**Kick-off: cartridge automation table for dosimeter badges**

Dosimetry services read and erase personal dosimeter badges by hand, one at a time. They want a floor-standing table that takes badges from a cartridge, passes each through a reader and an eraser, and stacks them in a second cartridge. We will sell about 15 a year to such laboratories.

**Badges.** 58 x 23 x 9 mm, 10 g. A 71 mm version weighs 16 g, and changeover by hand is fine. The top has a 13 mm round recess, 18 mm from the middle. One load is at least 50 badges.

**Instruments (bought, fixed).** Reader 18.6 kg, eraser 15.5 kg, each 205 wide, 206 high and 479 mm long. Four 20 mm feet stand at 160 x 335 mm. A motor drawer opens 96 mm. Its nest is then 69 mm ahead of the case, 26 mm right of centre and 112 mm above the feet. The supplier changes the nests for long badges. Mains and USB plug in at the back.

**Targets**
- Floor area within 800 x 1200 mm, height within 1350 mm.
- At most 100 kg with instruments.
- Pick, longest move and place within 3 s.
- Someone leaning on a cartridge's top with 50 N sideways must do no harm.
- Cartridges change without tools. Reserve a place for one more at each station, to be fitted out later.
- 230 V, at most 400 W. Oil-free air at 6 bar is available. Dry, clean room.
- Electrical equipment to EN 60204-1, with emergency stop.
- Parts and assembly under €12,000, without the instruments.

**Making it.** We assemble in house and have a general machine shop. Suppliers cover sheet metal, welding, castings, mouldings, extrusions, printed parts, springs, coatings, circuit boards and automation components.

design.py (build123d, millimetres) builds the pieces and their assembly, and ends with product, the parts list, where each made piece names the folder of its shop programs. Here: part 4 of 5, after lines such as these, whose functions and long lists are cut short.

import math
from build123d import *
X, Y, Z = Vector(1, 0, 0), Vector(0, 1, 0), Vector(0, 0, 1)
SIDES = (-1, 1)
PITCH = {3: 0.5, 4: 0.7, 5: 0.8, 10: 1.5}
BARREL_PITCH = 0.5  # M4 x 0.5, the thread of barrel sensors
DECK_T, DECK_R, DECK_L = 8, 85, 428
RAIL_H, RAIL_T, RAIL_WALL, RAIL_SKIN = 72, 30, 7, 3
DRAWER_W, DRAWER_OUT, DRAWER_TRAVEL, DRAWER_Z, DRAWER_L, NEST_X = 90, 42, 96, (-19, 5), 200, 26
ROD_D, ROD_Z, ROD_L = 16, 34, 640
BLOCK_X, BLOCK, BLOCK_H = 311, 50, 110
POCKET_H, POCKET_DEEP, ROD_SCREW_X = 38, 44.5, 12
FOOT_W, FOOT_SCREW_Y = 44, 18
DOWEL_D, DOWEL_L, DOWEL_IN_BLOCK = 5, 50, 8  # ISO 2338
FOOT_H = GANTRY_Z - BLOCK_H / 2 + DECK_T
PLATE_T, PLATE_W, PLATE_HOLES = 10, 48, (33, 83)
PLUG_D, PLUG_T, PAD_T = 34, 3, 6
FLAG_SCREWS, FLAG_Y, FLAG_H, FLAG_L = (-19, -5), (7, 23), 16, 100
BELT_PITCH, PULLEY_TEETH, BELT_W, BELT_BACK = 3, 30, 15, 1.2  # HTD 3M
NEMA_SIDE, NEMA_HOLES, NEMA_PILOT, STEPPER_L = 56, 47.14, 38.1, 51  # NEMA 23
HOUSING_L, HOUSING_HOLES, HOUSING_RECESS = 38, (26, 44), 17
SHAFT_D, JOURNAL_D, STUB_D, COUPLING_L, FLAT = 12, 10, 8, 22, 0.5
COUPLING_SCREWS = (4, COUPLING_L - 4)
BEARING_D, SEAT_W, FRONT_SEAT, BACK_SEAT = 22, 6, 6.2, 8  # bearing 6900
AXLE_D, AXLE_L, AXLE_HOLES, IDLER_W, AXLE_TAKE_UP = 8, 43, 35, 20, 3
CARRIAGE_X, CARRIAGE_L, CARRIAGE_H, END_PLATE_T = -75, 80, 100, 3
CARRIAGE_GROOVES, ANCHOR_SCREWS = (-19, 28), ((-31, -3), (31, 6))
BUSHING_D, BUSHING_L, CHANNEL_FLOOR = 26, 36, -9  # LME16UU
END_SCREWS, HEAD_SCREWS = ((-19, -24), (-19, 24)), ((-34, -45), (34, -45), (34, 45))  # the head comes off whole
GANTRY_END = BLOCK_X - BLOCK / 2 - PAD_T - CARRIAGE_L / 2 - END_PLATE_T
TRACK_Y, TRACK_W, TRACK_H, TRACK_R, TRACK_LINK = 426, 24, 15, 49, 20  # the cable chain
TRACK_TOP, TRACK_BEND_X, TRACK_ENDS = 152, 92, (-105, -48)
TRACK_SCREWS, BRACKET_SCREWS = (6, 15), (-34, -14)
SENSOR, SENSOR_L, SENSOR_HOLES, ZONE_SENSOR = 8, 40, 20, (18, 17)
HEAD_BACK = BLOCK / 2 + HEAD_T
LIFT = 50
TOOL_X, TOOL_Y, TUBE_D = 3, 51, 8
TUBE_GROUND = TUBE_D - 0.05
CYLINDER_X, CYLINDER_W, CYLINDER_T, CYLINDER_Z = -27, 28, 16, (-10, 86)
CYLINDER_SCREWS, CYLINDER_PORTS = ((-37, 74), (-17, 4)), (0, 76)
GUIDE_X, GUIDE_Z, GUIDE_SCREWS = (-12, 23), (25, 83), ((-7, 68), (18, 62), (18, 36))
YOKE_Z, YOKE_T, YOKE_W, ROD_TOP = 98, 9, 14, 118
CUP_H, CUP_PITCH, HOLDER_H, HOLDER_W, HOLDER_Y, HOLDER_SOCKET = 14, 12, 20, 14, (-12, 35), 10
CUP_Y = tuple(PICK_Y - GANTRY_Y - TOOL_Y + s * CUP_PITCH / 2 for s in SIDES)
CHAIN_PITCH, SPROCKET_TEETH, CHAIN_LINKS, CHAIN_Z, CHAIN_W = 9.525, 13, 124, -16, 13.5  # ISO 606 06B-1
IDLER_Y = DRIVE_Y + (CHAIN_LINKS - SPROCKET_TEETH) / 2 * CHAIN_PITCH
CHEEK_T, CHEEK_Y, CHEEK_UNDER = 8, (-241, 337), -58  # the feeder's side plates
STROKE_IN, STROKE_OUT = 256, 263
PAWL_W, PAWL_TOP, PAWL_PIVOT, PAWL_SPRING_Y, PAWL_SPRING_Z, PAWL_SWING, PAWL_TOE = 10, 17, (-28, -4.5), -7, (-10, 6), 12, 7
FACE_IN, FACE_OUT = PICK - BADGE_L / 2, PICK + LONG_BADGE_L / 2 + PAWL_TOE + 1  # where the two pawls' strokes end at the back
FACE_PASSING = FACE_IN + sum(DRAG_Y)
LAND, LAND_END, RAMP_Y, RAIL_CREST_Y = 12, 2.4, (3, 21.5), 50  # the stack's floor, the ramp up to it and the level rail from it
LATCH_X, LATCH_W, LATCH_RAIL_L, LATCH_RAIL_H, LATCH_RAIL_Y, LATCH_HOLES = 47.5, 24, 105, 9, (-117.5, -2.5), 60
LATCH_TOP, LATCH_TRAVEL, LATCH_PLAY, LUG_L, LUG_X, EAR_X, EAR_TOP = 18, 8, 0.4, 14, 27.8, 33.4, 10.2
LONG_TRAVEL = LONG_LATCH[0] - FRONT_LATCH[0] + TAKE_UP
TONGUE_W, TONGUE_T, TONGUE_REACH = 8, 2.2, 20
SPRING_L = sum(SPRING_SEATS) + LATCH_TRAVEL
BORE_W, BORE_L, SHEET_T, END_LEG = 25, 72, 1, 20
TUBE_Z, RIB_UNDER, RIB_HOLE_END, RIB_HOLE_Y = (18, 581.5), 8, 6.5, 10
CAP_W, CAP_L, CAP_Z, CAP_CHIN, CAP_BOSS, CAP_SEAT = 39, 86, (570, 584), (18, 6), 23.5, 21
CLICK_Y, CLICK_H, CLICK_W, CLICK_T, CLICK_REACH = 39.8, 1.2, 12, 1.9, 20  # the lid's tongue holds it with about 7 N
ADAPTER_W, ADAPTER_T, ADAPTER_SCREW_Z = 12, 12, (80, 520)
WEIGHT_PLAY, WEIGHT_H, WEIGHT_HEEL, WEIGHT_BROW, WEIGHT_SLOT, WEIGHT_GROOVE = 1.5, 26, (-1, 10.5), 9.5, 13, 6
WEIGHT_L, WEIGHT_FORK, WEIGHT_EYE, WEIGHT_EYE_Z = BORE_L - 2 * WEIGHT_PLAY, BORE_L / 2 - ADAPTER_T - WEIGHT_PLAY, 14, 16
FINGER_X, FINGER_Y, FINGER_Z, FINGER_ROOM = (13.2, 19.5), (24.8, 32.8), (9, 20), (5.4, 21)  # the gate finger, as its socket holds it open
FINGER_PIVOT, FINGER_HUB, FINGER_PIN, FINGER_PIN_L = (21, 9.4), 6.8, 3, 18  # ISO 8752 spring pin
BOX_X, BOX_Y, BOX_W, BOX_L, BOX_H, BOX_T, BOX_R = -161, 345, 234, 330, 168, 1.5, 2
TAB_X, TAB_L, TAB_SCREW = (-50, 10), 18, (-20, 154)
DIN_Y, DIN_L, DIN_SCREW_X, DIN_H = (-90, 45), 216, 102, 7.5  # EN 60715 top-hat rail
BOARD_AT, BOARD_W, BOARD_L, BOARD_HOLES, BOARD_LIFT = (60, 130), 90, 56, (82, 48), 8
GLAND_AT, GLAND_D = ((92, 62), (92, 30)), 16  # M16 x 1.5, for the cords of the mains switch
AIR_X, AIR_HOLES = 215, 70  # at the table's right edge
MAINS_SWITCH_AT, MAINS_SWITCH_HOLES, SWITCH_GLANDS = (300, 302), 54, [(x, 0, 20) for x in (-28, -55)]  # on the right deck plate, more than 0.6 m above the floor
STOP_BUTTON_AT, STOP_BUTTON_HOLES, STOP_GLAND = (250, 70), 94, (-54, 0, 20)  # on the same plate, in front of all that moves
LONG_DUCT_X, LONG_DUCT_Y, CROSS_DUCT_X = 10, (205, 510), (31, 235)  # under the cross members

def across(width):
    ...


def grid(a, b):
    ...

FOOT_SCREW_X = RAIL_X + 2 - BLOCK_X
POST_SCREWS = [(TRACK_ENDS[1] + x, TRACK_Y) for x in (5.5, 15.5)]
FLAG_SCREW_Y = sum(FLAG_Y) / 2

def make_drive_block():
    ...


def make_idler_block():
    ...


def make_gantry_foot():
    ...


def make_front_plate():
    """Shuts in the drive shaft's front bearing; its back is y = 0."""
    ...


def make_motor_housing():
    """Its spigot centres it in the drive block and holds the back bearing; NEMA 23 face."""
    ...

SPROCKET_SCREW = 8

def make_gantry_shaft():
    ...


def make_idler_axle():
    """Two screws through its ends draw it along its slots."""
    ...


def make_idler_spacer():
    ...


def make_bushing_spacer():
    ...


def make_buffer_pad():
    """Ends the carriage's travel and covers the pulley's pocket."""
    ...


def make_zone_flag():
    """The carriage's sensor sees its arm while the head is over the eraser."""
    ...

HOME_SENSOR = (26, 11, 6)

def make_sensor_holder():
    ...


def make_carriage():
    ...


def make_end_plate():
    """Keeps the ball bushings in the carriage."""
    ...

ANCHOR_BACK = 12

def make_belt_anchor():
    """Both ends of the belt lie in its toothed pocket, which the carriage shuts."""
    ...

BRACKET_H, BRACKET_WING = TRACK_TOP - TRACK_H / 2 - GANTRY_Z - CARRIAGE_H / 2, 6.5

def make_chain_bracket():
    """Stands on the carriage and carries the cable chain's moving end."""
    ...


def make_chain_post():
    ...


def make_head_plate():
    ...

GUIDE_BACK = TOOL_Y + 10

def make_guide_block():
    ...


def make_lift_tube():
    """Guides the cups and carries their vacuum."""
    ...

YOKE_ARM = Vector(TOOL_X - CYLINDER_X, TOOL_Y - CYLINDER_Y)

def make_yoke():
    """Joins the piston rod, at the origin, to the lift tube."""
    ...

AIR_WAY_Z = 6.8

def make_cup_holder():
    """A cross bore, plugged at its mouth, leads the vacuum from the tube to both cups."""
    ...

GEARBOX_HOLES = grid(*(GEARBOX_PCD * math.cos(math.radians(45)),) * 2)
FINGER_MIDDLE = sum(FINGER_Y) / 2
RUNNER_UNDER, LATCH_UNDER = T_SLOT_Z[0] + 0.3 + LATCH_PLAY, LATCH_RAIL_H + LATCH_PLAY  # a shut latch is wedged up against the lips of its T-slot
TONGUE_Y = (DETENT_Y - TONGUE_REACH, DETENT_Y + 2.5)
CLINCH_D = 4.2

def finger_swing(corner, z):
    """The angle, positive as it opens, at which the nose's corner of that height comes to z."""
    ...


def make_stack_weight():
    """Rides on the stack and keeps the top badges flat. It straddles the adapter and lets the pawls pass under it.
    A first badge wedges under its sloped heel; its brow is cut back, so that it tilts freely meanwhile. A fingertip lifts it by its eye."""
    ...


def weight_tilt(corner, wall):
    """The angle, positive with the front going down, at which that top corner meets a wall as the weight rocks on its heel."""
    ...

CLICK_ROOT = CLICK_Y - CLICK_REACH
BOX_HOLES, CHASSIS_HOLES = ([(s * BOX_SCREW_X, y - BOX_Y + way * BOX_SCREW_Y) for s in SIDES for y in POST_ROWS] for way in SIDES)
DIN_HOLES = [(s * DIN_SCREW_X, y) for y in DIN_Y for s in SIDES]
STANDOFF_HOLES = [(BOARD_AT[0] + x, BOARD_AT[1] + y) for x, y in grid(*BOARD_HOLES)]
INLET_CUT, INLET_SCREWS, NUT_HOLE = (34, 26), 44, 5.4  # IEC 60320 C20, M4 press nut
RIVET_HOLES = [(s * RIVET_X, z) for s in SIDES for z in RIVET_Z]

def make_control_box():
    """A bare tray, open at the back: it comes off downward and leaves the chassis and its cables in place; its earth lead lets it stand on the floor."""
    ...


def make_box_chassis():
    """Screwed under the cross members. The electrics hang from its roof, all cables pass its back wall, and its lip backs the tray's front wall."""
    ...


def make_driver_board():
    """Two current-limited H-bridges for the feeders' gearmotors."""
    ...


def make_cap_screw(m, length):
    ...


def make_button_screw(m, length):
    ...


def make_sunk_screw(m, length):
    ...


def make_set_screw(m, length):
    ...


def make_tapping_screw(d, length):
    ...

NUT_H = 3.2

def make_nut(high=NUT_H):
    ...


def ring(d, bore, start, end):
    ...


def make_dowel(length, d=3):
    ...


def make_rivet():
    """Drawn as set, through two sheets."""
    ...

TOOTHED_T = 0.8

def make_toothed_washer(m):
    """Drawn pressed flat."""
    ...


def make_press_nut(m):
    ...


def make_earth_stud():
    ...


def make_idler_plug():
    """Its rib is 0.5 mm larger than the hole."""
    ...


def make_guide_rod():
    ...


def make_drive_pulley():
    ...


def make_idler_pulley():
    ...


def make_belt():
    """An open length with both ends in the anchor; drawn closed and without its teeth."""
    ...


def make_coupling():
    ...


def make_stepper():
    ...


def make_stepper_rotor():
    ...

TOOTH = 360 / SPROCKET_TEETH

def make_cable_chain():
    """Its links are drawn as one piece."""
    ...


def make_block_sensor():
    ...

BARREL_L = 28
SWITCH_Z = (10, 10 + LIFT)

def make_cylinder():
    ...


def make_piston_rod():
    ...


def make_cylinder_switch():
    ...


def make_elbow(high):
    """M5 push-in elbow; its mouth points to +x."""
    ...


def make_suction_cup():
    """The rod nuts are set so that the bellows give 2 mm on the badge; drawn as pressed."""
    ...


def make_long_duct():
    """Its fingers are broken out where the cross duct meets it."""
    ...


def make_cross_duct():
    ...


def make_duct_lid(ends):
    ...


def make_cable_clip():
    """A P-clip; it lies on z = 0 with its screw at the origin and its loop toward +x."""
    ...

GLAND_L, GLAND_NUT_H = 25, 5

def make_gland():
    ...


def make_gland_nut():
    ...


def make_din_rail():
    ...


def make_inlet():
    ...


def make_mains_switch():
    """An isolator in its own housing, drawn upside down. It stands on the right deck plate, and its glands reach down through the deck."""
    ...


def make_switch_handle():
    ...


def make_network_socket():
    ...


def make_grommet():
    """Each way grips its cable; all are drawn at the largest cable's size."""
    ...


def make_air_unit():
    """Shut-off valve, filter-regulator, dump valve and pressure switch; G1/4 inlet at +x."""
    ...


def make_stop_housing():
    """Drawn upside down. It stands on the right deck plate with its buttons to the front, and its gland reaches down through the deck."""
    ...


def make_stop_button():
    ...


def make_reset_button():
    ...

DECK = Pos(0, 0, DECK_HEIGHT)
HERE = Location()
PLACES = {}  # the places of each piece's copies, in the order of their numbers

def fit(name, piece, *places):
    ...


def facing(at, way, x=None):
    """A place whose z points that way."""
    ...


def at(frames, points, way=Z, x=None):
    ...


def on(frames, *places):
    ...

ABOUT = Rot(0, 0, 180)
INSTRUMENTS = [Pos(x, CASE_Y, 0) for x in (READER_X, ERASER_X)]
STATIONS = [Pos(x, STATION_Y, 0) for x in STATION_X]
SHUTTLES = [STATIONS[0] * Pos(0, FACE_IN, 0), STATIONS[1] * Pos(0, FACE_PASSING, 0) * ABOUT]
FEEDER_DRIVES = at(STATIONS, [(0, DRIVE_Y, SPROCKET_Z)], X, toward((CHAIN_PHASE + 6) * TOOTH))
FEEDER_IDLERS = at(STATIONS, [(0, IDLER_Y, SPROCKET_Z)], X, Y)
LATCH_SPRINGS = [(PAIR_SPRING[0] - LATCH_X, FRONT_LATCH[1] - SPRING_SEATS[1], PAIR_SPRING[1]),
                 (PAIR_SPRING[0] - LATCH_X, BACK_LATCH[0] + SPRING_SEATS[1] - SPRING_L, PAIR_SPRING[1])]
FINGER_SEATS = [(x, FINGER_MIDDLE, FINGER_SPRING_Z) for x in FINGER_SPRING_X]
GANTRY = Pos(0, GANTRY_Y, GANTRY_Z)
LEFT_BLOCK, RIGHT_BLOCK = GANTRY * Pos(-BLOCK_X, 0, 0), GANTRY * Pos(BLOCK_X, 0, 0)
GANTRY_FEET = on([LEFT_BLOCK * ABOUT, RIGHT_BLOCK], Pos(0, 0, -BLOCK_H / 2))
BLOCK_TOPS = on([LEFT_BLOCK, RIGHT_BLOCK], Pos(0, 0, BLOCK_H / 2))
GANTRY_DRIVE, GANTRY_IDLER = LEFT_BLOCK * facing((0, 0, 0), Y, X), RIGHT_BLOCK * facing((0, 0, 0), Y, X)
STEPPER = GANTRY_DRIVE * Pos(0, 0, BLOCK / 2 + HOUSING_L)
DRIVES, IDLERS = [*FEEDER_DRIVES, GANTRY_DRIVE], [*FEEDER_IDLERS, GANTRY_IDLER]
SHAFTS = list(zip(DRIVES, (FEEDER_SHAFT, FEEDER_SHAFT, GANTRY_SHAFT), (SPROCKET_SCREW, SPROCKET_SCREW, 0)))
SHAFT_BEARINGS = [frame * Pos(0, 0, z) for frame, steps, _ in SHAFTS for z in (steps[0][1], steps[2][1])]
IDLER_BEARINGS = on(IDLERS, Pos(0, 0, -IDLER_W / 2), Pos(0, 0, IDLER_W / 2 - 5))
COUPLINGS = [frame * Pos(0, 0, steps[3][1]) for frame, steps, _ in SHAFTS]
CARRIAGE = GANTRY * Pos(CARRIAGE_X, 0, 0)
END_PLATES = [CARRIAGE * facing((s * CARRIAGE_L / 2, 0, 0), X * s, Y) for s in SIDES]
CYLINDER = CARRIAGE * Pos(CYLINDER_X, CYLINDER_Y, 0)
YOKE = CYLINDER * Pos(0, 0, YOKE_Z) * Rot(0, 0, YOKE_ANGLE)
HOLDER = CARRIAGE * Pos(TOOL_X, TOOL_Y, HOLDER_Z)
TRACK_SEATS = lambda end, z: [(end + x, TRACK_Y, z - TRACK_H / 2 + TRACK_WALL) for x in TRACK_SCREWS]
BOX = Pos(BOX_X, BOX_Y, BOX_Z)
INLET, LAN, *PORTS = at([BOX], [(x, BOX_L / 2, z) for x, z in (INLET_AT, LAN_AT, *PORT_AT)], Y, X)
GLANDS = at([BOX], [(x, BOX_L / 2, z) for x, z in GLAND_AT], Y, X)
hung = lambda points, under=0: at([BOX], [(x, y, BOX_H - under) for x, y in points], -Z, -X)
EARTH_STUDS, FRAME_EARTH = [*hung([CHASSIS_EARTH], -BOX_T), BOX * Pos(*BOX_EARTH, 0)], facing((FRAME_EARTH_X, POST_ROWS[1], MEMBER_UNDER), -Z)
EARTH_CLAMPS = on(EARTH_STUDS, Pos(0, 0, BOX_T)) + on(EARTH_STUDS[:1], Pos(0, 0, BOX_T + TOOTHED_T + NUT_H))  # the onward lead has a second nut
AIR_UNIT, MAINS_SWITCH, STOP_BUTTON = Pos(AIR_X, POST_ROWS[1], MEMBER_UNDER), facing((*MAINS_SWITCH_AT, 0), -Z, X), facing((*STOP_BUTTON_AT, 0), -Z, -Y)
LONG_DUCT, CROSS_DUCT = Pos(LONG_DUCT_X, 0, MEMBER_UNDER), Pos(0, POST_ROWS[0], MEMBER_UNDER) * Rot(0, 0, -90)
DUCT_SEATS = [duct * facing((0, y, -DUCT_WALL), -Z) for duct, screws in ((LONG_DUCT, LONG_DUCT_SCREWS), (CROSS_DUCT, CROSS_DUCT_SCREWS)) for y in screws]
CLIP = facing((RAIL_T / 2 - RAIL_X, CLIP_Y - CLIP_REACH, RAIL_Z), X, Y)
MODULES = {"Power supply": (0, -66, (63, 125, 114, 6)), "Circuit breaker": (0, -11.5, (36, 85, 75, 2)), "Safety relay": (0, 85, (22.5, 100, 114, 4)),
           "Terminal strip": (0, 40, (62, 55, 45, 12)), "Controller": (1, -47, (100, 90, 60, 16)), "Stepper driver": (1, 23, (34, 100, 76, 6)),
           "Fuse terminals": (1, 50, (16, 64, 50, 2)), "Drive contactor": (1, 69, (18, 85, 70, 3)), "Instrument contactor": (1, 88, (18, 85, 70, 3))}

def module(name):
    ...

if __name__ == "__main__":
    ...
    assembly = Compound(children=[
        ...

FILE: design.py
        *fit("Stack weight", make_stack_weight(), *on(STATIONS, Pos(0, 0, LAND))),  # Stack weight

        *fit("Shaft bearing inner ring", ring(13.8, JOURNAL_D, 0, SEAT_W), *SHAFT_BEARINGS),  # Shaft bearing inner ring
        *fit("Shaft bearing outer ring", ring(BEARING_D, 14.2, 0, SEAT_W), *SHAFT_BEARINGS),  # Shaft bearing outer ring
        *fit("Coupling", make_coupling(), *COUPLINGS),  # Coupling
        *fit("Coupling screw", make_set_screw(4, 6), *at(COUPLINGS, [(STUB_D / 2 - FLAT + 6, 0, z) for z in COUPLING_SCREWS], X)),  # Coupling screw
        *fit("Wheel screw", make_set_screw(4, 6), *[frame * facing((SHAFT_D / 2 - FLAT + 6, 0, z), X) for frame, _, z in SHAFTS]),  # Wheel screw
        *fit("Idler axle", make_idler_axle(), *IDLERS),  # Idler axle
        *fit("Idler spacer", make_idler_spacer(), *on(IDLERS, *[facing((0, 0, s * IDLER_W / 2), Z * s) for s in SIDES])),  # Idler spacer
        *fit("Idler bearing inner ring", ring(10.6, AXLE_D, 0, 5), *IDLER_BEARINGS),  # Idler bearing inner ring
        *fit("Idler bearing outer ring", ring(16, 11, 0, 5), *IDLER_BEARINGS),  # Idler bearing outer ring
        *fit("Tension screw", make_cap_screw(4, 25), *[frame * facing((x, 0, z), X) for frame, x in zip(IDLERS, (*[CHEEK_Y[1] - IDLER_Y] * 2, BLOCK / 2 - 4.5)) for z in across(AXLE_HOLES)]),  # Tension screw

        *fit("Drive block", make_drive_block(), LEFT_BLOCK),  # Drive block
        *fit("Idler block", make_idler_block(), RIGHT_BLOCK),  # Idler block
        *fit("Idler plug", make_idler_plug(), RIGHT_BLOCK * facing((0, PLUG_T - BLOCK / 2, 0), -Y)),  # Idler plug
        *fit("Gantry foot", make_gantry_foot(), *GANTRY_FEET),  # Gantry foot
        *fit("Gantry dowel", make_dowel(DOWEL_L, DOWEL_D), *at(GANTRY_FEET, [(FOOT_SCREW_X, 0, DOWEL_IN_BLOCK)], -Z)),  # Gantry dowel
        *fit("Gantry screw", make_cap_screw(5, 120), *at(GANTRY_FEET, [(FOOT_SCREW_X, y, -FOOT_H - RAIL_H) for y in across(2 * FOOT_SCREW_Y)], -Z)),  # Gantry screw
        *fit("Front plate", make_front_plate(), LEFT_BLOCK * Pos(0, -BLOCK / 2, 0)),  # Front plate
        *fit("Front plate screw", make_sunk_screw(4, 20), *at([LEFT_BLOCK], [(x, -BLOCK / 2 - PLATE_T, z) for x, z in grid(*PLATE_HOLES)], -Y)),  # Front plate screw
        *fit("Guide rod", make_guide_rod(), *at([GANTRY], [(0, 0, z) for z in across(2 * ROD_Z)])),  # Guide rod
        *fit("Rod screw", make_set_screw(5, 16), *at([GANTRY], [(x, ROD_D / 2 + 16, z) for x, z in grid(2 * (BLOCK_X - ROD_SCREW_X), 2 * ROD_Z)], Y)),  # Rod screw
        *fit("Buffer pad", make_buffer_pad(), *[GANTRY * facing((s * (BLOCK_X - BLOCK / 2), 0, 0), -X * s, Y) for s in SIDES]),  # Buffer pad
        *fit("Gantry shaft", make_gantry_shaft(), GANTRY_DRIVE),  # Gantry shaft
        *fit("Drive pulley", make_drive_pulley(), GANTRY_DRIVE),  # Drive pulley
        *fit("Idler pulley", make_idler_pulley(), GANTRY_IDLER),  # Idler pulley
        *fit("Toothed belt", make_belt(), GANTRY),  # Toothed belt
        *fit("Motor housing", make_motor_housing(), LEFT_BLOCK * Pos(0, BLOCK / 2, 0)),  # Motor housing
        *fit("Housing screw", make_cap_screw(4, 30), *at([STEPPER], [(x, y, -HOUSING_RECESS) for x, y in grid(*HOUSING_HOLES)])),  # Housing screw
        *fit("Stepper motor", make_stepper(), STEPPER * Rot(0, 0, -90)),  # Stepper motor
        *fit("Stepper rotor", make_stepper_rotor(), STEPPER),  # Stepper rotor
        *fit("Stepper screw", make_cap_screw(4, 12), *at([STEPPER], [(x, y, 5) for x, y in grid(NEMA_HOLES, NEMA_HOLES)])),  # Stepper screw
        *fit("Sensor holder", make_sensor_holder(), BLOCK_TOPS[0]),  # Sensor holder
        *fit("Zone flag", make_zone_flag(), BLOCK_TOPS[1]),  # Zone flag
        *fit("Flag screw", make_cap_screw(4, 25), *at(BLOCK_TOPS, [(x, FLAG_SCREW_Y, FLAG_H) for x in FLAG_SCREWS])),  # Flag screw
        *fit("Gantry home sensor", make_block_sensor(), BLOCK_TOPS[0] * facing(HOME_SENSOR, -Y, X)),  # Gantry home sensor
        *fit("Home sensor screw", make_tapping_screw(2.9, 16), *at([BLOCK_TOPS[0] * Pos(*HOME_SENSOR)], [(x, -SENSOR / 2, 0) for x in across(SENSOR_HOLES)], -Y)),  # Home sensor screw
        *fit("Carriage", make_carriage(), CARRIAGE),  # Carriage
        *fit("Ball bushing", ring(BUSHING_D, ROD_D + 0.04, 0, BUSHING_L), *on([CARRIAGE], *[facing((s * CARRIAGE_L / 2, 0, z), -X * s) for s in SIDES for z in across(2 * ROD_Z)])),  # Ball bushing
        *fit("Bushing spacer", make_bushing_spacer(), *at([CARRIAGE], [(BUSHING_L - CARRIAGE_L / 2, 0, z) for z in across(2 * ROD_Z)], X)),  # Bushing spacer
        *fit("End plate", make_end_plate(), *END_PLATES),  # End plate
        *fit("End plate screw", make_sunk_screw(3, 10), *at(END_PLATES, [(y, z, END_PLATE_T) for y, z in END_SCREWS])),  # End plate screw
        *fit("Belt anchor", make_belt_anchor(), CARRIAGE),  # Belt anchor
        *fit("Anchor screw", make_cap_screw(4, 30), *at([CARRIAGE], [(x, ANCHOR_BACK, z) for x, z in ANCHOR_SCREWS], Y)),  # Anchor screw
        *fit("Zone sensor", make_block_sensor(), CARRIAGE * Pos(*ZONE_SENSOR, (CARRIAGE_H + SENSOR) / 2)),  # Zone sensor
        *fit("Zone sensor screw", make_button_screw(3, 14), *at([CARRIAGE], [(ZONE_SENSOR[0] + x, ZONE_SENSOR[1], CARRIAGE_H / 2 + SENSOR) for x in across(SENSOR_HOLES)])),  # Zone sensor screw
        *fit("Chain bracket", make_chain_bracket(), CARRIAGE * Pos(0, 0, CARRIAGE_H / 2)),  # Chain bracket
        *fit("Bracket screw", make_cap_screw(3, 16), *at([CARRIAGE], [(x, -17, CARRIAGE_H / 2 + BRACKET_H - 3.5) for x in BRACKET_SCREWS])),  # Bracket screw
        *fit("Chain post", make_chain_post(), Pos(TRACK_ENDS[1], TRACK_Y, 0)),  # Chain post
        *fit("Chain post screw", make_cap_screw(4, 16), *at([HERE], [(x, y, -DECK_T) for x, y in POST_SCREWS], -Z)),  # Chain post screw
        *fit("Cable chain", make_cable_chain(), Pos(0, TRACK_Y, 0)),  # Cable chain
        *fit("Cable chain screw", make_button_screw(3, 8), *at([HERE], TRACK_SEATS(TRACK_ENDS[0], TRACK_TOP) + TRACK_SEATS(TRACK_ENDS[1], TRACK_TOP - 2 * TRACK_R))),  # Cable chain screw

        *fit("Head plate", make_head_plate(), CARRIAGE),  # Head plate
        *fit("Head plate screw", make_cap_screw(4, 12), *at([CARRIAGE], [(x, HEAD_BACK - 4.5, z) for x, z in HEAD_SCREWS], Y)),  # Head plate screw
        *fit("Lift cylinder", make_cylinder(), CYLINDER),  # Lift cylinder
        *fit("Piston rod", make_piston_rod(), CYLINDER),  # Piston rod
        *fit("Cylinder screw", make_cap_screw(3, 25), *at([CARRIAGE], [(x, HEAD_BACK + CYLINDER_T, z) for x, z in CYLINDER_SCREWS], Y)),  # Cylinder screw
        *fit("Throttle valve", make_elbow(16), *[CYLINDER * facing((0, CYLINDER_T / 2, z), Y, mouth) for z, mouth in zip(CYLINDER_PORTS, (Z, -X))]),  # Throttle valve
        *fit("Cylinder switch", make_cylinder_switch(), *at([CYLINDER], [(1.5 - CYLINDER_W / 2, 0, z) for z in SWITCH_Z])),  # Cylinder switch
        *fit("Guide block", make_guide_block(), CARRIAGE),  # Guide block
        *fit("Guide block screw", make_cap_screw(4, 35), *at([CARRIAGE], [(x, GUIDE_BACK, z) for x, z in GUIDE_SCREWS], Y)),  # Guide block screw
        *fit("Guide bush", ring(10.05, TUBE_D + 0.02, 0, 12), *[CARRIAGE * facing((TOOL_X, TOOL_Y, z), way) for z, way in zip(GUIDE_Z, (Z, -Z))]),  # Guide bush
        *fit("Lift tube", make_lift_tube(), HOLDER * Pos(0, 0, HOLDER_H - HOLDER_SOCKET)),  # Lift tube
        *fit("Yoke", make_yoke(), YOKE),  # Yoke
        *fit("Yoke screw", make_set_screw(4, 6), YOKE * facing((YOKE_ARM.length + TUBE_GROUND / 2 + 6, 0, YOKE_T / 2), X)),  # Yoke screw
        *fit("Rod nut", make_nut(), *at([YOKE], [(0, 0, -NUT_H), (0, 0, YOKE_T)])),  # Rod nut
        *fit("Vacuum elbow", make_elbow(11), CARRIAGE * Pos(TOOL_X, TOOL_Y, YOKE_Z + YOKE_T) * ABOUT),  # Vacuum elbow
        *fit("Cup holder", make_cup_holder(), HOLDER),  # Cup holder
        *fit("Holder screw", make_set_screw(4, 8), HOLDER * facing((0, -TUBE_GROUND / 2 - 8, HOLDER_H - HOLDER_SOCKET / 2), -Y)),  # Holder screw
        *fit("Sealing plug", make_set_screw(4, 4), HOLDER * facing((0, HOLDER_Y[1], AIR_WAY_Z), Y)),  # Sealing plug
        *fit("Suction cup", make_suction_cup(), *at([HOLDER], [(0, y, 0) for y in CUP_Y])),  # Suction cup

        *fit("Box chassis", make_box_chassis(), BOX),  # Box chassis
        *fit("Chassis screw", make_button_screw(5, 12), *hung(CHASSIS_HOLES)),  # Chassis screw
        *fit("Control box", make_control_box(), BOX),  # Control box
        *fit("Corner rivet", make_rivet(), *at([BOX], [(x, -BOX_L / 2, z) for x, z in RIVET_HOLES], -Y)),  # Corner rivet
        *fit("Box screw", make_button_screw(5, 12), *hung(BOX_HOLES, BOX_T)),  # Box screw
        *fit("Tab nut", make_press_nut(4), BOX * Pos(*TAB_SCREW, 2 * BOX_T)),  # Tab nut
        *fit("Tab screw", make_button_screw(4, 6), BOX * facing((*TAB_SCREW, 0), -Z)),  # Tab screw
        *fit("DIN rail", make_din_rail(), *hung([(0, y) for y in DIN_Y])),  # DIN rail
        *fit("DIN rail nut", make_press_nut(4), *at([BOX], [(x, y, BOX_H + BOX_T) for x, y in DIN_HOLES])),  # DIN rail nut
        *fit("DIN rail screw", make_button_screw(4, 6), *hung(DIN_HOLES, 1)),  # DIN rail screw
        *module("Power supply"),  # Power supply
        *module("Circuit breaker"),  # Circuit breaker
        *module("Safety relay"),  # Safety relay
        *module("Terminal strip"),  # Terminal strip
        *module("Controller"),  # Controller
        *module("Stepper driver"),  # Stepper driver
        *module("Fuse terminals"),  # Fuse terminals
        *module("Drive contactor"),  # Drive contactor
        *module("Instrument contactor"),  # Instrument contactor
        *fit("Feeder driver board", make_driver_board(), *hung([BOARD_AT], BOARD_LIFT - BOX_T)),  # Feeder driver board
        *fit("Standoff", ring(CLINCH_D, 3, 0, BOARD_LIFT), *hung(STANDOFF_HOLES, -BOX_T)),  # Standoff
        *fit("Board screw", make_button_screw(3, 8), *hung(STANDOFF_HOLES, BOARD_LIFT - BOX_T + 1.6)),  # Board screw
        *fit("Mains inlet", make_inlet(), INLET),  # Mains inlet
        *fit("Inlet nut", make_press_nut(3), *at([INLET], [(x, 0, -BOX_T) for x in across(INLET_SCREWS)], -Z)),  # Inlet nut
        *fit("Inlet screw", make_button_screw(3, 8), *at([INLET], [(x, 0, 3) for x in across(INLET_SCREWS)])),  # Inlet screw
        *fit("Network socket", make_network_socket(), LAN),  # Network socket
        *fit("Earth stud", make_earth_stud(), *EARTH_STUDS),  # Earth stud
        *fit("Earth washer", make_toothed_washer(4), *EARTH_CLAMPS),  # Earth washer
        *fit("Earth nut", make_nut(), *on(EARTH_CLAMPS, Pos(0, 0, TOOTHED_T))),  # Earth nut
        *fit("Frame earth washer", make_toothed_washer(5), FRAME_EARTH),  # Frame earth washer
        *fit("Frame earth screw", make_button_screw(5, 10), FRAME_EARTH * Pos(0, 0, TOOTHED_T)),  # Frame earth screw
        *fit("Grommet", make_grommet(), *PORTS),  # Grommet
        *fit("Cable gland", make_gland(), *GLANDS),  # Cable gland
        *fit("Gland nut", make_gland_nut(), *at(GLANDS, [(0, 0, -BOX_T)], -Z)),  # Gland nut
        *fit("Long duct", make_long_duct(), LONG_DUCT),  # Long duct
        *fit("Long duct lid", make_duct_lid(LONG_DUCT_Y), LONG_DUCT),  # Long duct lid
        *fit("Cross duct", make_cross_duct(), CROSS_DUCT),  # Cross duct
        *fit("Cross duct lid", make_duct_lid(CROSS_DUCT_X), CROSS_DUCT),  # Cross duct lid
        *fit("Duct screw", make_button_screw(5, 10), *DUCT_SEATS),  # Duct screw
        *fit("Cable clip", make_cable_clip(), CLIP),  # Cable clip
        *fit("Clip screw", make_button_screw(5, 10), CLIP * Pos(0, 0, 1.5)),  # Clip screw
        *fit("Air service unit", make_air_unit(), AIR_UNIT),  # Air service unit
        *fit("Air unit screw", make_cap_screw(5, 12), *at([AIR_UNIT], [(x, 0, -3) for x in across(AIR_HOLES)], -Z)),  # Air unit screw
        *fit("Mains switch", make_mains_switch(), MAINS_SWITCH),  # Mains switch
        *fit("Switch handle", make_switch_handle(), MAINS_SWITCH),  # Switch handle
        *fit("Mains switch screw", make_cap_screw(5, 12), *at([MAINS_SWITCH], [(0, y, -3) for y in across(MAINS_SWITCH_HOLES)], -Z)),  # Mains switch screw
        *fit("Stop button housing", make_stop_housing(), STOP_BUTTON),  # Stop button housing
        *fit("Emergency stop button", make_stop_button(), STOP_BUTTON),  # Emergency stop button
        *fit("Reset button", make_reset_button(), STOP_BUTTON),  # Reset button
        *fit("Stop button screw", make_cap_screw(5, 12), *at([STOP_BUTTON], [(0, y, -3) for y in across(STOP_BUTTON_HOLES)], -Z)),  # Stop button screw
    ])

    # ------------------------------------------------------------ product

    def every(*names):
        return [f"{name}-{k + 1}" for name in names for k in range(len(PLACES[name]))]

    def share(k, *names, of=2):
        """The copies that belong to station k, or with of=3 to drive k (the gantry's is the third)."""
        return [copy for name in names for copy in every(name)[k * len(PLACES[name]) // of:(k + 1) * len(PLACES[name]) // of]]

    def place_of(copy):
        name, _, number = copy.rpartition("-")
        return PLACES[name][int(number) - 1]

    def point(frame, x=0, y=0, z=0):
        return [round(v, 3) for v in (DECK * frame * Pos(x, y, z)).position]

    def made(name, material, finish):
        return {name: {"folder": name.lower().replace(" ", "_"), "material": material, "finish": finish}}

    def bought(what, finish, grams, threads=(), **more):
        return {"bought": what, "finish": finish, "grams": grams, **({"threads": list(threads)} if threads else {}), **more}

    def thread(male, m, start, end, fine=None):
        return {"male": male, "d": m, "pitch": fine or PITCH[m], "from": list(start), "to": list(end)}

    ALUMINIUM, PROFILE, STAINLESS, ACETAL = "aluminium 6061-T6", "aluminium 6063-T6", "stainless steel 304", "acetal (POM)"
    GREY, WHITE, BLACK = "#7d7d84 paint", "#f4f3ea plastic", "#1c1c1e plastic"
    MADE = [
        (PROFILE, GREY, ["Leg", "Front rail", "Back rail", "Left rail", "Right rail"]),
        ("mild steel S235", GREY, ["Joint plate"]),
        ("steel DC01", "#a9abb8 paint", ["Control box", "Box chassis"]),
        (ALUMINIUM, "aluminium", [
            "Cross member", "Deck post", "Bearer", "Hanger", "Left deck", "Middle deck", "Right deck", "Left side plate", "Right side plate", "Hanger block", "Carrier bar",
            "Motor mount", "Left track strip", "Right track strip", "Spare rail", "Latch rail", "Drive block", "Idler block", "Gantry foot", "Front plate", "Motor housing",
            "Carriage", "End plate", "Chain bracket", "Chain post", "Head plate", "Guide block", "Yoke", "Cup holder", "Idler spacer", "Instrument seat", "Frame spacer", "Screw sleeve"]),
        ("stainless steel 303", "stainless steel", ["Feeder shaft", "Gantry shaft", "Idler axle"]),
        (STAINLESS, "stainless steel", ["Front channel", "Back channel", "Side channel", "Slotted side channel", "Lift tube"]),
        ("spring steel", "steel", ["Pawl spring", "Latch spring", "Finger spring"]),
        (ACETAL, WHITE, ["Shuttle", "Pawl", "Output pawl", "Stack weight", "Badge adapter", "Bushing spacer", "Lid keeper"]),
        ("HDPE", "#1d7a55 plastic", ["Chain guide"]),
        ("PA12", WHITE, ["Front block", "Left input socket", "Right input socket", "Left socket", "Right socket", "Rail end", "Rail stop", "Spring block", "Front latch", "Back latch",
                         "Long latch", "Cartridge foot", "Gate finger", "Cartridge cap", "Cartridge lid", "Sensor holder", "Zone flag", "Belt anchor"]),
        ("PA12", BLACK, ["Leg cap"]),
        ("rubber NBR", "black rubber", ["Buffer pad"]),
        ("FR4", "#1f6b3a plastic", ["Feeder driver board"]),
    ]
    # Set screws, joint screws, tension screws, rod nuts and all screws on the carriage go in with thread locker; the sealing plug and the M5 stems with sealant
    STANDARD = {
        "ISO4762 M5x12": ["Joint screw", "Feeder screw", "Air unit screw", "Mains switch screw", "Stop button screw"], "ISO4762 M5x30": ["Post screw"],
        "ISO4762 M5x35": ["Member screw", "Seat screw"], "ISO4762 M5x75": ["Bearer screw"], "ISO4762 M5x120": ["Gantry screw"],
        "ISO4762 M4x12": ["Device screw", "Stepper screw", "Head plate screw"],
        "ISO4762 M4x16": ["Chain post screw", "Guide screw"], "ISO4762 M4x25": ["Tension screw", "Flag screw"], "ISO4762 M4x30": ["Housing screw", "Anchor screw"],
        "ISO4762 M4x35": ["Front block screw", "Guide block screw"], "ISO4762 M4x40": ["Hanger screw"], "ISO4762 M4x45": ["Mount screw"], "ISO4762 M3x10": ["Gearmotor screw"],
        "ISO4762 M3x16": ["Stop screw", "Bracket screw"], "ISO4762 M3x20": ["Spring block screw"], "ISO4762 M3x25": ["Cylinder screw"],
        "ISO10642 M5x20": ["Deck screw"], "ISO10642 M4x20": ["Front plate screw"], "ISO10642 M4x30": ["Strip screw"],
        "ISO10642 M3x10": ["Socket screw", "Rail screw", "End plate screw"],
        "ISO7380 M3x8": ["Cartridge cap screw", "Cartridge foot screw", "Adapter screw", "Inlet screw", "Board screw", "Cable chain screw"], "ISO7380 M3x10": ["Flange screw"],
        "ISO7380 M3x14": ["Zone sensor screw"], "ISO7380 M4x6": ["DIN rail screw", "Tab screw"], "ISO7380 M5x12": ["Chassis screw", "Box screw"],
        "ISO7380 M5x10": ["Frame earth screw", "Duct screw", "Clip screw"], "RIVET 4x3.1": ["Corner rivet"], "GLAND M16": ["Cable gland"],
        "ISO4026 M4x4": ["Sealing plug"], "ISO4026 M4x6": ["Coupling screw", "Wheel screw", "Yoke screw"],
        "ISO4026 M4x8": ["Holder screw"], "ISO4026 M5x16": ["Rod screw"], "TAPPING 2.2x9.5": ["Keeper screw"], "TAPPING 2.9x16": ["Home sensor screw"],
        "ISO4032 M4": ["Rod nut", "Earth nut"], "ISO4035 M4x0.5": ["Sensor nut"], "INSERT M4x6": ["Knob insert"],
        "ISO2338 3x8": ["Stop pin"], "ISO2338 3x22": ["Pawl pin", "Chain pin"], "ISO2338 5x50": ["Gantry dowel"],
        "CLINCH M3": ["Inlet nut"], "CLINCH M4": ["DIN rail nut", "Tab nut"], "STANDOFF M3x8": ["Standoff"], "STUD M4x12": ["Earth stud"],
        "BEARING 6900": ["Shaft bearing inner ring", "Shaft bearing outer ring"], "BEARING 688": ["Idler bearing inner ring", "Idler bearing outer ring"],
    }
    READER, ERASER = "BeOSL dosimeter reader with motor drawer and encoder, 230 V 40 VA", "BeOSL dosimeter eraser with motor drawer and encoder, 230 V 40 VA"
    STEPPER_NAME, GEARMOTOR_NAME = "NEMA 23 stepper motor 1.0 N m 2.8 A with encoder", "DC gear motor 36 mm, 24 V 10 W, 30:1, 0.8 N m, with encoder and suppression"
    CYLINDER_NAME, STOP_NAME = "pneumatic cylinder, double-acting, bore 10, stroke 50, 6 bar", "control station: emergency stop button with 2 NC contacts, and reset button"
    barrel = bought("optical proximity sensor M4 x 0.5, 24 V PNP", "stainless steel", 4, [thread(True, 4, (0, 0, 0), (0, 0, BARREL_L - 4), BARREL_PITCH)])
    block_sensor = bought("optical proximity sensor 8 x 8 x 40, 24 V PNP", "#d8d4d0 plastic", 8)
    SWITCH_NAME = "lockable rotary mains switch in housing, 2 poles, 230 V 20 A"
    contactor = bought("contactor, 2 poles 20 A, with mirror contact, coil 24 V 2 W", "#e4e4e0 plastic", 130)
    stem = [thread(True, 5, (0, 0, 0), (0, 0, -3.5))]
    UNITS = {
        "Reader": bought(READER, "#b4b6c0 paint", 18400), "Reader drawer": bought(READER, BLACK, 200),
        "Eraser": bought(ERASER, "#b4b6c0 paint", 15300), "Eraser drawer": bought(ERASER, BLACK, 200),
        "Keypad": bought("self-adhesive membrane keypad of the instrument", "#5d9aa5 plastic", 5),  # it comes fitted to the instrument
        "Badge": bought("BeOSL two-element dosimeter badge", BLACK, 10, prop=True),
        "Levelling foot": bought("levelling foot M10 x 25", "zinc steel", 25, [thread(True, 10, (0, 0, 0), (0, 0, 25))]),
        "Wiring duct": bought("self-adhesive slotted wiring duct 40 x 40 with lid", "#d4d4d0 plastic", 160, material="PVC"),
        "Long duct": bought("slotted wiring duct 40 x 40, cut to 305", "#d4d4d0 plastic", 60, material="PVC"),
        "Long duct lid": bought("snap-on lid for a 40 mm wiring duct, cut to 305", "#d4d4d0 plastic", 31, material="PVC"),
        "Cross duct": bought("slotted wiring duct 40 x 40, cut to 204", "#d4d4d0 plastic", 40, material="PVC"),
        "Cross duct lid": bought("snap-on lid for a 40 mm wiring duct, cut to 204", "#d4d4d0 plastic", 21, material="PVC"),
        "Cable clip": bought("nylon P-clip for an 11 mm bundle, hole M5", BLACK, 1.2, material="PA6"),
        "Gland nut": bought("lock nut M16 x 1.5 for a cable gland", "nickel", 9, [thread(False, GLAND_D, (0, 0, 0), (0, 0, GLAND_NUT_H), 1.5)]),
        "Channel nut": bought("hardened self-clinching nut M3, A286, for stainless sheet of 1 mm up to HRB 90, hole 4.2", "stainless steel", 0.35,
                              [thread(False, 3, (0, 0, 1.5), (0, 0, -0.9))]),
        "Finger pin": bought("slotted spring pin ISO 8752, 3 x 18", "stainless steel", 0.6),
        "Joint pin": bought("slotted spring pin ISO 8752, 5 x 12", "blackened steel", 1.1), "Seat washer": bought("thick washer DIN 7349, M5", "stainless steel", 2.4),
        "Earth washer": bought("toothed lock washer DIN 6798 A, M4", "zinc steel", 0.2), "Frame earth washer": bought("toothed lock washer DIN 6798 A, M5", "zinc steel", 0.3),
        "Drive sprocket": bought("sprocket 06B-1, 13 teeth, bore 12", "steel", 70, [thread(False, 4, (6, 0, SPROCKET_SCREW), (12, 0, SPROCKET_SCREW))]),
        "Idler sprocket": bought("idler sprocket 06B-1, 13 teeth, bore 16", "steel", 55),

        "Feeder chain": bought("roller chain ISO 606 06B-1, 123 links, with an inner link at each end", "steel", 465),
        "Gearmotor": bought(GEARMOTOR_NAME, "zinc steel", 340, [thread(False, 3, (x, y, 0), (x, y, 5.7)) for x, y in GEARBOX_HOLES]),
        "Gearmotor shaft": bought(GEARMOTOR_NAME, "steel", 40),
        "Coupling": bought("Oldham coupling 19 x 22, bores 8, 1.7 N m", "aluminium", 12, [thread(False, 4, (4, 0, z), (9.5, 0, z)) for z in COUPLING_SCREWS]),
        "Shuttle home sensor": barrel, "Pick point sensor": barrel, "Cartridge sensor": barrel, "Gantry home sensor": block_sensor, "Zone sensor": block_sensor,
        "Sensor box": bought("sensor distribution box, 10 x M8 in two rows, 24 V, with angled plugs", BLACK, 200),
        "Valve manifold": bought("valve manifold 24 V 2 W: 5/3 exhaust-centre valve on a double check plate with manual release, vacuum ejector and vacuum switch", "aluminium", 380),
        "Ball knob": bought("ball knob 13 mm, stud M4", BLACK, 3, [thread(True, 4, (0, 0, 0), (0, 0, -6))]),
        "Guide rod": bought("hardened and ground shaft 16 h6 x 640", "chrome", 1010, material="hardened shaft steel"),
        "Ball bushing": bought("linear ball bushing LME16UU, sealed", "steel", 60),
        "Drive pulley": bought("timing pulley HTD 3M, 30 teeth, bore 12", "aluminium", 26, [thread(False, 4, (6, 0, 0), (13, 0, 0))]),
        "Idler pulley": bought("idler pulley HTD 3M, 30 teeth, bore 16", "aluminium", 22),
        "Idler plug": bought("ribbed rubber blanking plug for a 34 mm hole", "black rubber", 2, material="rubber EPDM"),
        "Toothed belt": bought("toothed belt HTD 3M, 3 mm pitch, 15 wide", "black rubber", 45, material="rubber CR"),
        "Stepper motor": bought(STEPPER_NAME, "#2a2a2c paint", 520), "Stepper rotor": bought(STEPPER_NAME, "steel", 200),
        "Cable chain": bought("cable chain 10 x 19, R 48, with end brackets", "#262626 plastic", 70, material="PA6-GF30"),
        "Lift cylinder": bought(CYLINDER_NAME, "#8c8c90 paint", 85, [thread(False, 5, (0, CYLINDER_T / 2, z), (0, CYLINDER_T / 2 - 4.5, z)) for z in CYLINDER_PORTS]),
        "Piston rod": bought(CYLINDER_NAME, "stainless steel", 13, [thread(True, 4, (0, 0, ROD_TOP), (0, 0, YOKE_Z - 8))]),
        "Throttle valve": bought("one-way exhaust throttle, M5, 4 mm tube", "nickel", 9, stem),
        "Vacuum elbow": bought("push-in elbow M5, 3 mm tube", "nickel", 5, stem),
        "Cylinder switch": bought("magnetic proximity sensor for a 4 mm cylinder slot, with clamp screw and three-core lead, 24 V PNP", BLACK, 2),
        "Guide bush": bought("plain bush 8 x 10 x 12", "#505050 plastic", 1, material=ACETAL),
        "Suction cup": bought("bellows suction cup 10 mm, M5 stem", "black rubber", 3, [thread(True, 5, (0, 0, 0), (0, 0, 3.5))], material="rubber NBR"),
        "DIN rail": bought("top-hat rail EN 60715, 35 x 7.5", "zinc steel", 75),
        "Power supply": bought("DIN rail power supply 230 V to 24 V 240 W", "aluminium", 1000),
        "Circuit breaker": bought("circuit breaker, 2 poles, 230 V 16 A fuse rating", "#e4e4e0 plastic", 220),
        "Safety relay": bought("safety relay, two channels, monitored reset, status output, 24 V, contacts 6 A", "#e6c419 plastic", 190),
        "Drive contactor": contactor, "Instrument contactor": contactor,
        "Terminal strip": bought("terminal strip 12 x 2.5 mm2, with bridges and four earth terminals", "#8a8a8a plastic", 130),
        "Controller": bought("programmable controller 24 V, 20 inputs, 12 outputs, 3 encoder counters, 2 USB ports, Ethernet", "#44474d plastic", 400),
        "Stepper driver": bought("closed-loop stepper driver 24 V 4 A", BLACK, 280),
        "Mains inlet": bought("mains inlet IEC 60320 C20, 230 V 16 A", BLACK, 25),
        "Mains switch": bought(SWITCH_NAME, "#d4d4d0 plastic", 190), "Switch handle": bought(SWITCH_NAME, BLACK, 20),
        "Fuse terminals": bought("pair of fuse terminals 5 x 20, 24 V, with a 2 A and a 5 A fuse", "#8a8a8a plastic", 30),
        "Network socket": bought("snap-in keystone coupler RJ45", BLACK, 10),
        "Grommet": bought("split grommet for a 40 mm hole, seven ways with strain relief", "black rubber", 12, material="rubber EPDM"),
        "Air service unit": bought("air service unit G1/4, 6 bar: shut-off valve, filter-regulator, dump valve 24 V, pressure switch", "#b9bcc2 paint", 900),
        "Stop button housing": bought(STOP_NAME, "#e6c419 plastic", 150), "Emergency stop button": bought(STOP_NAME, "#c0281e plastic", 40),
        "Reset button": bought(STOP_NAME, "#2f62b8 plastic", 20),
    }
    pieces = {**{k: v for material, finish, names in MADE for name in names for k, v in made(name, material, finish).items()},
              **{name: {"bought": what, "finish": "brass" if what.startswith("INSERT") else "stainless steel"} for what, names in STANDARD.items() for name in names}, **UNITS}

    def turning(k):
        return share(k, "Shaft bearing inner ring", "Coupling", "Coupling screw", "Wheel screw", of=3)

    bodies = {
        "frame": ["Front rail-1"],
        "carriage": every("Carriage", "Ball bushing", "Bushing spacer", "End plate", "End plate screw", "Belt anchor", "Anchor screw", "Zone sensor", "Zone sensor screw", "Chain bracket",
                          "Bracket screw", "Head plate", "Head plate screw", "Lift cylinder", "Cylinder screw", "Throttle valve", "Cylinder switch", "Guide block", "Guide block screw",
                          "Guide bush") + share(0, "Cable chain screw"),
        "head": every("Piston rod", "Lift tube", "Yoke", "Yoke screw", "Rod nut", "Vacuum elbow", "Cup holder", "Holder screw", "Sealing plug", "Suction cup"),
        "gantry pulley": every("Gantry shaft", "Drive pulley", "Stepper rotor") + turning(2),
        "gantry idler": every("Idler pulley") + share(2, "Idler bearing outer ring", of=3),
        "reader drawer": every("Reader drawer", "Badge"),
        "eraser drawer": every("Eraser drawer"),
    }

    def slide(name, base, frame, axis, ends, **more):
        return {"name": name, "type": "slide", "on": base, "moves": more.pop("moves", name), "at": point(frame), "axis": list(axis), "range": list(ends), **more}

    def hinge(name, base, frame, axis, **more):
        return {"name": name, "type": "hinge", "on": base, "moves": name, "at": point(frame), "axis": list(axis), **more}

    def stop(joint, value, *between):
        return {"joint": joint, "at": value, "between": list(between)}

    GANTRY_RANGE = (-GANTRY_END - CARRIAGE_X, GANTRY_END - CARRIAGE_X)
    HEAD_UP = {"lift": LIFT}
    joints = [
        slide("gantry", "frame", CARRIAGE, X, GANTRY_RANGE, moves="carriage", after=HEAD_UP),
        slide("lift", "carriage", HOLDER, Z, (0, LIFT), moves="head"),
        hinge("gantry pulley", "frame", GANTRY_DRIVE, Y), hinge("gantry idler", "frame", GANTRY_IDLER, Y),
        slide("reader drawer", "frame", INSTRUMENTS[0], Y, (0, DRAWER_TRAVEL), after=HEAD_UP),
        slide("eraser drawer", "frame", INSTRUMENTS[1], Y, (-DRAWER_TRAVEL, 0)),
    ]
    stops = [
        *[stop("gantry", value, plate, pad) for value, plate, pad in zip(GANTRY_RANGE, every("End plate"), every("Buffer pad"))],
        *[stop("lift", value, "Piston rod-1", "Lift cylinder-1") for value in (0, LIFT)],
        *[stop("reader drawer", value, "Reader drawer-1", "Reader-1") for value in (0, DRAWER_TRAVEL)],
        *[stop("eraser drawer", value, "Eraser drawer-1", "Eraser-1") for value in (-DRAWER_TRAVEL, 0)],
    ]
    couples = [
        {"follows": "gantry pulley", "drive": "gantry", "between": ["Drive pulley-1", "Belt anchor-1"], "belt": "Toothed belt-1", "ratio": 360 / (PULLEY_TEETH * BELT_PITCH)},
        {"follows": "gantry idler", "drive": "gantry pulley", "between": ["Idler pulley-1", "Drive pulley-1"], "belt": "Toothed belt-1"},
    ]
    # The stepper gives 0.65 N m at full speed and 1 N m at rest, on a pitch radius of 14.3 mm; the drawers' figures are estimates
    drives = [
        {"joint": "gantry", "by": ["Stepper motor-1", "Stepper rotor-1"], "rated": 45, "peak": 68, "speed": 500},
        {"joint": "lift", "by": ["Lift cylinder-1", "Piston rod-1"], "rated": 39, "peak": 47, "speed": 200},
        {"joint": "reader drawer", "by": ["Reader-1", "Reader drawer-1"], "rated": 20, "peak": 30, "speed": 100},
        {"joint": "eraser drawer", "by": ["Eraser-1", "Eraser drawer-1"], "rated": 20, "peak": 30, "speed": 100},
    ]
    springs, limbs, followers = [], [], []
    pressed = lambda a, b, how="press": [[x, y, how] for x, y in zip(a, b * len(a) if len(b) == 1 else b)]
    joins = [
        *pressed(every("Leg cap"), every("Leg")[2:], "glue"), *pressed(["Idler plug-1"], ["Idler block-1"]), *pressed(every("Guide bush"), ["Guide block-1"]),
        *pressed(every("Cylinder switch"), ["Lift cylinder-1"], "clamp"), *pressed(every("Standoff", "DIN rail nut", "Tab nut", "Inlet nut"), ["Box chassis-1"]),
        *pressed(every("Earth stud"), ["Box chassis-1", "Control box-1"]),
        *pressed(every("Buffer pad"), ["Drive block-1", "Idler block-1"], "glue"), *pressed(every("Keypad"), ["Reader-1", "Eraser-1"], "glue"),
        *pressed(every("Bearer"), ["Wiring duct-1"], "glue"), ["Lift tube-1", "Cup holder-1", "glue"], *pressed(every("Grommet", "Network socket"), ["Box chassis-1"], "snap"),
        *pressed(every("Long duct lid", "Cross duct lid"), every("Long duct", "Cross duct"), "snap"), *pressed(every("Finger pin"), every("Cartridge foot")),
        *[[pin, f"Joint plate-{k // 2 + 1}", "press"] for k, pin in enumerate(every("Joint pin"))], *pressed(every("Gantry dowel"), every("Gantry foot")),
        *[[f"{name}-1", f"DIN rail-{row + 1}", "snap"] for name, (row, _, _) in MODULES.items()], ["Badge-1", "Reader drawer-1", "rests"],
        *[[("Reader-1", "Eraser-1")[k % 4 // 2], seat, "rests"] for k, seat in enumerate(every("Instrument seat"))],
    ]
    for k, (shaft_copy, wheel) in enumerate(zip(every("Feeder shaft", "Gantry shaft"), every("Idler sprocket", "Idler pulley"))):
        joins += pressed(share(k, "Shaft bearing inner ring", of=3), [shaft_copy]) + pressed(share(k, "Idler bearing outer ring", of=3), [wheel])

    def limb(name, copy, box, root, axis, swing, against):
        """An arm that bends as part of its piece, and springs back against another."""
        limbs.append({"name": name, "of": copy, "box": [list(corner) for corner in zip(*map(sorted, box))], "at": point(root), "axis": list(axis), "range": [0, swing]})
        followers.append({"joint": name, "between": [name, against], "toward": -1})

    FEEDER_RANGES = ((-STROKE_IN, 0), (FACE_OUT - STROKE_OUT - FACE_PASSING, FACE_OUT - FACE_PASSING))
    PAWLS, SOCKETS = every("Pawl", "Output pawl"), [every("Left input socket", "Right input socket"), every("Left socket", "Right socket")]
    for k, name in enumerate(("input", "output")):
        one = lambda piece: f"{piece}-{k + 1}"
        feeder, pawl, cartridge, station, shuttle = f"{name} feeder", f"{name} pawl", f"{name} cartridge", STATIONS[k], SHUTTLES[k]
        lid, finger, weight = f"{name} lid", f"{name} gate finger", f"{name} stack weight"
        knobs, inserts, coils = share(k, "Ball knob"), share(k, "Knob insert"), share(k, "Latch spring")
        foot, middle_stops = one("Cartridge foot"), share(k, "Rail stop", of=4)
        bodies |= {
            feeder: share(k, "Shuttle", "Pawl pin", "Chain pin"), pawl: [PAWLS[k]],
            f"{name} sprocket": share(k, "Feeder shaft", "Drive sprocket", "Gearmotor shaft") + turning(k),
            f"{name} idler": [one("Idler sprocket"), *share(k, "Idler bearing outer ring", of=3)],
            cartridge: share(k, "Cartridge foot", "Front channel", "Back channel", "Side channel", "Slotted side channel", "Channel nut", "Cartridge foot screw", "Cartridge cap",
                             "Cartridge cap screw", "Lid keeper", "Keeper screw", "Badge adapter", "Adapter screw", "Finger pin", "Finger spring"),
            lid: [one("Cartridge lid")], finger: [one("Gate finger")], weight: [one("Stack weight")],
        }
        bodies[feeder].append(one("Pawl spring"))
        joints += [
            slide(feeder, "frame", shuttle, Y, FEEDER_RANGES[k]),
            hinge(pawl, feeder, shuttle * Pos(0, *PAWL_PIVOT), X * SIDES[k], range=[0, PAWL_SWING]),
            hinge(f"{name} sprocket", "frame", FEEDER_DRIVES[k], X), hinge(f"{name} idler", "frame", FEEDER_IDLERS[k], X),
        ]
        stops += [stop(feeder, value, one("Shuttle"), pin) for value, pin in zip(FEEDER_RANGES[k], share(k, "Stop pin"))]
        stops += [stop(pawl, value, PAWLS[k], one("Shuttle")) for value in (0, PAWL_SWING)]
        couples += [
            {"follows": f"{name} sprocket", "drive": feeder, "between": [one("Drive sprocket"), one("Shuttle")], "belt": one("Feeder chain"), "ratio": -TOOTH / CHAIN_PITCH},
            {"follows": f"{name} idler", "drive": f"{name} sprocket", "between": [one("Idler sprocket"), one("Drive sprocket")], "belt": one("Feeder chain")},
        ]
        drives.append({"joint": feeder, "by": [one("Gearmotor"), one("Gearmotor shaft")], "rated": 30, "peak": 30, "speed": 150})
        springs.append({"copy": one("Pawl spring"), "from": [feeder, point(shuttle, 0, PAWL_SPRING_Y, PAWL_SPRING_Z[0])], "to": [pawl, point(shuttle, 0, PAWL_SPRING_Y, PAWL_SPRING_Z[1])]})
        opened, right_rail = {}, share(k, "Latch rail")[1]
        for piece, x, travel, open_on, own in (
            ("Front latch", -LATCH_X, LATCH_TRAVEL, one("Spring block"), slice(0, 1)), ("Back latch", -LATCH_X, -LATCH_TRAVEL, one("Spring block"), slice(1, 2)),
            ("Long latch", LATCH_X, -LONG_TRAVEL, middle_stops[1], slice(2, 4))):
            joint = f"{name} {piece.lower()}"
            opened[joint], bodies[joint] = travel, [one(piece), *knobs[own], *inserts[own]]
            joints.append(slide(joint, "frame", station * Pos(x, 0, LATCH_RAIL_H), Y, sorted((0, travel)), **({"holds_by": [one(piece), right_rail]} if x > 0 else {})))
            stops += [stop(joint, 0, one(piece), foot), stop(joint, travel, one(piece), open_on)]
            joins += pressed(inserts[own], [one(piece)])  # melted in
        for joint, seat, spring, way in zip(opened, LATCH_SPRINGS, coils, SIDES):
            ends = (point(station, *seat), point(station * Pos(0, SPRING_L, 0), *seat))[::way]
            springs.append({"copy": spring, "from": ["frame", ends[0]], "to": [joint, ends[1]]})
        limb(f"{name} latch tongue", one("Long latch"), (across(TONGUE_W + 1), (TONGUE_Y[0], TONGUE_Y[1] + 0.5), (0, RUNNER_UNDER + TONGUE_T + 0.5)),
             station * Pos(LATCH_X, TONGUE_Y[0], RUNNER_UNDER + TONGUE_T / 2), X, 4, right_rail)
        limb(f"{name} lid tongue", one("Cartridge lid"), (across(CLICK_W + 1), (CLICK_ROOT, CAP_L / 2), (TUBE_Z[1] - 2 * CLICK_H, TUBE_Z[1] + CLICK_T + 0.5)),
             station * Pos(0, CLICK_ROOT, TUBE_Z[1] + CLICK_T / 2), X, 4, one("Cartridge cap"))
        finger_ends = [round(finger_swing(corner, z), 2) for corner, z in zip(FINGER_Z, FINGER_ROOM)]
        weight_ends = (0, TUBE_Z[1] - LAND - WEIGHT_H)
        tilt_ends = [round(weight_tilt(WEIGHT_FORK, BORE_L / 2 - ADAPTER_T), 2), 0]  # as it lies on the foot
        joints += [slide(cartridge, "frame", station, Z, (0, 30), comes_out=True, after=opened, holds_by="hand"),  # lifted out by hand; the latches keep it seated
                   slide(lid, cartridge, station * Pos(0, 0, TUBE_Z[1]), Y, (0, CAP_L), comes_out=True, holds_by=[one("Cartridge lid"), one("Cartridge cap")]),
                   hinge(finger, cartridge, station * Pos(FINGER_PIVOT[0], FINGER_MIDDLE, FINGER_PIVOT[1]), Y, range=finger_ends),
                   slide(weight, cartridge, station * Pos(0, WEIGHT_HEEL[0], LAND), Z, weight_ends, holds_by="load")
                   | {"type": "turn-slide", "about": list(X), "range": {"slide": list(weight_ends), "turn": tilt_ends}}]
        stops += [stop(cartridge, 0, foot, SOCKETS[k][0]), stop(lid, 0, one("Cartridge lid"), one("Lid keeper")),
                  *[stop(finger, value, one("Gate finger"), foot) for value in finger_ends],
                  *[stop(f"{weight}.slide", value, one("Stack weight"), other) for value, other in zip(weight_ends, (foot, one("Cartridge lid")))],
                  *[stop(f"{weight}.turn", value, one("Stack weight"), other) for value, other in zip(tilt_ends, (one("Badge adapter"), foot))]]
        springs.append({"copy": one("Finger spring"), "from": [cartridge, point(station, *FINGER_SEATS[1])], "to": [finger, point(station, *FINGER_SEATS[0])]})
        followers.append({"joint": finger, "between": [one("Gate finger"), SOCKETS[k][1]], "toward": -1})
        joins += pressed(share(k, "Pawl pin", "Chain pin"), [one("Shuttle")]) + pressed(share(k, "Stop pin"), [one("Left side plate")])
        for side, rib in enumerate(share(k, "Slotted side channel", "Side channel")):  # stitch welds, TIG
            joins += pressed(share(2 * k + side, "Channel nut", of=4), [rib]) + pressed(share(k, "Front channel", "Back channel"), [rib], "weld")

    # ------------------------------------------------------------ order of assembly

    def put(copies, way=Z, travel=80):
        return {"put": [copies] if isinstance(copies, str) else list(copies), "from": [round(v, 4) for v in way], "travel": travel}

    def inward(copies, travel=40, sign=1):
        """Steps for copies that go in along their own z: one step for each direction."""
        ways = {}
        for copy in copies:
            ways.setdefault(tuple(round(sign * v, 4) + 0.0 for v in Plane(place_of(copy)).z_dir), []).append(copy)
        return [put(same, way, travel) for way, same in ways.items()]

    def group(name, way, travel, first, *steps):
        return [{"group": name, "steps": [{"put": first if isinstance(first, list) else [first]}, *steps]}, put("@" + name, way, travel)]

    def rings(kind, number):
        return [f"{kind} bearing inner ring-{number}", f"{kind} bearing outer ring-{number}"]

    def idler_steps(k, wheel, axis):
        return wheel, put(rings("Idler", 2 * k + 1), -axis, 20), put(rings("Idler", 2 * k + 2), axis, 20)
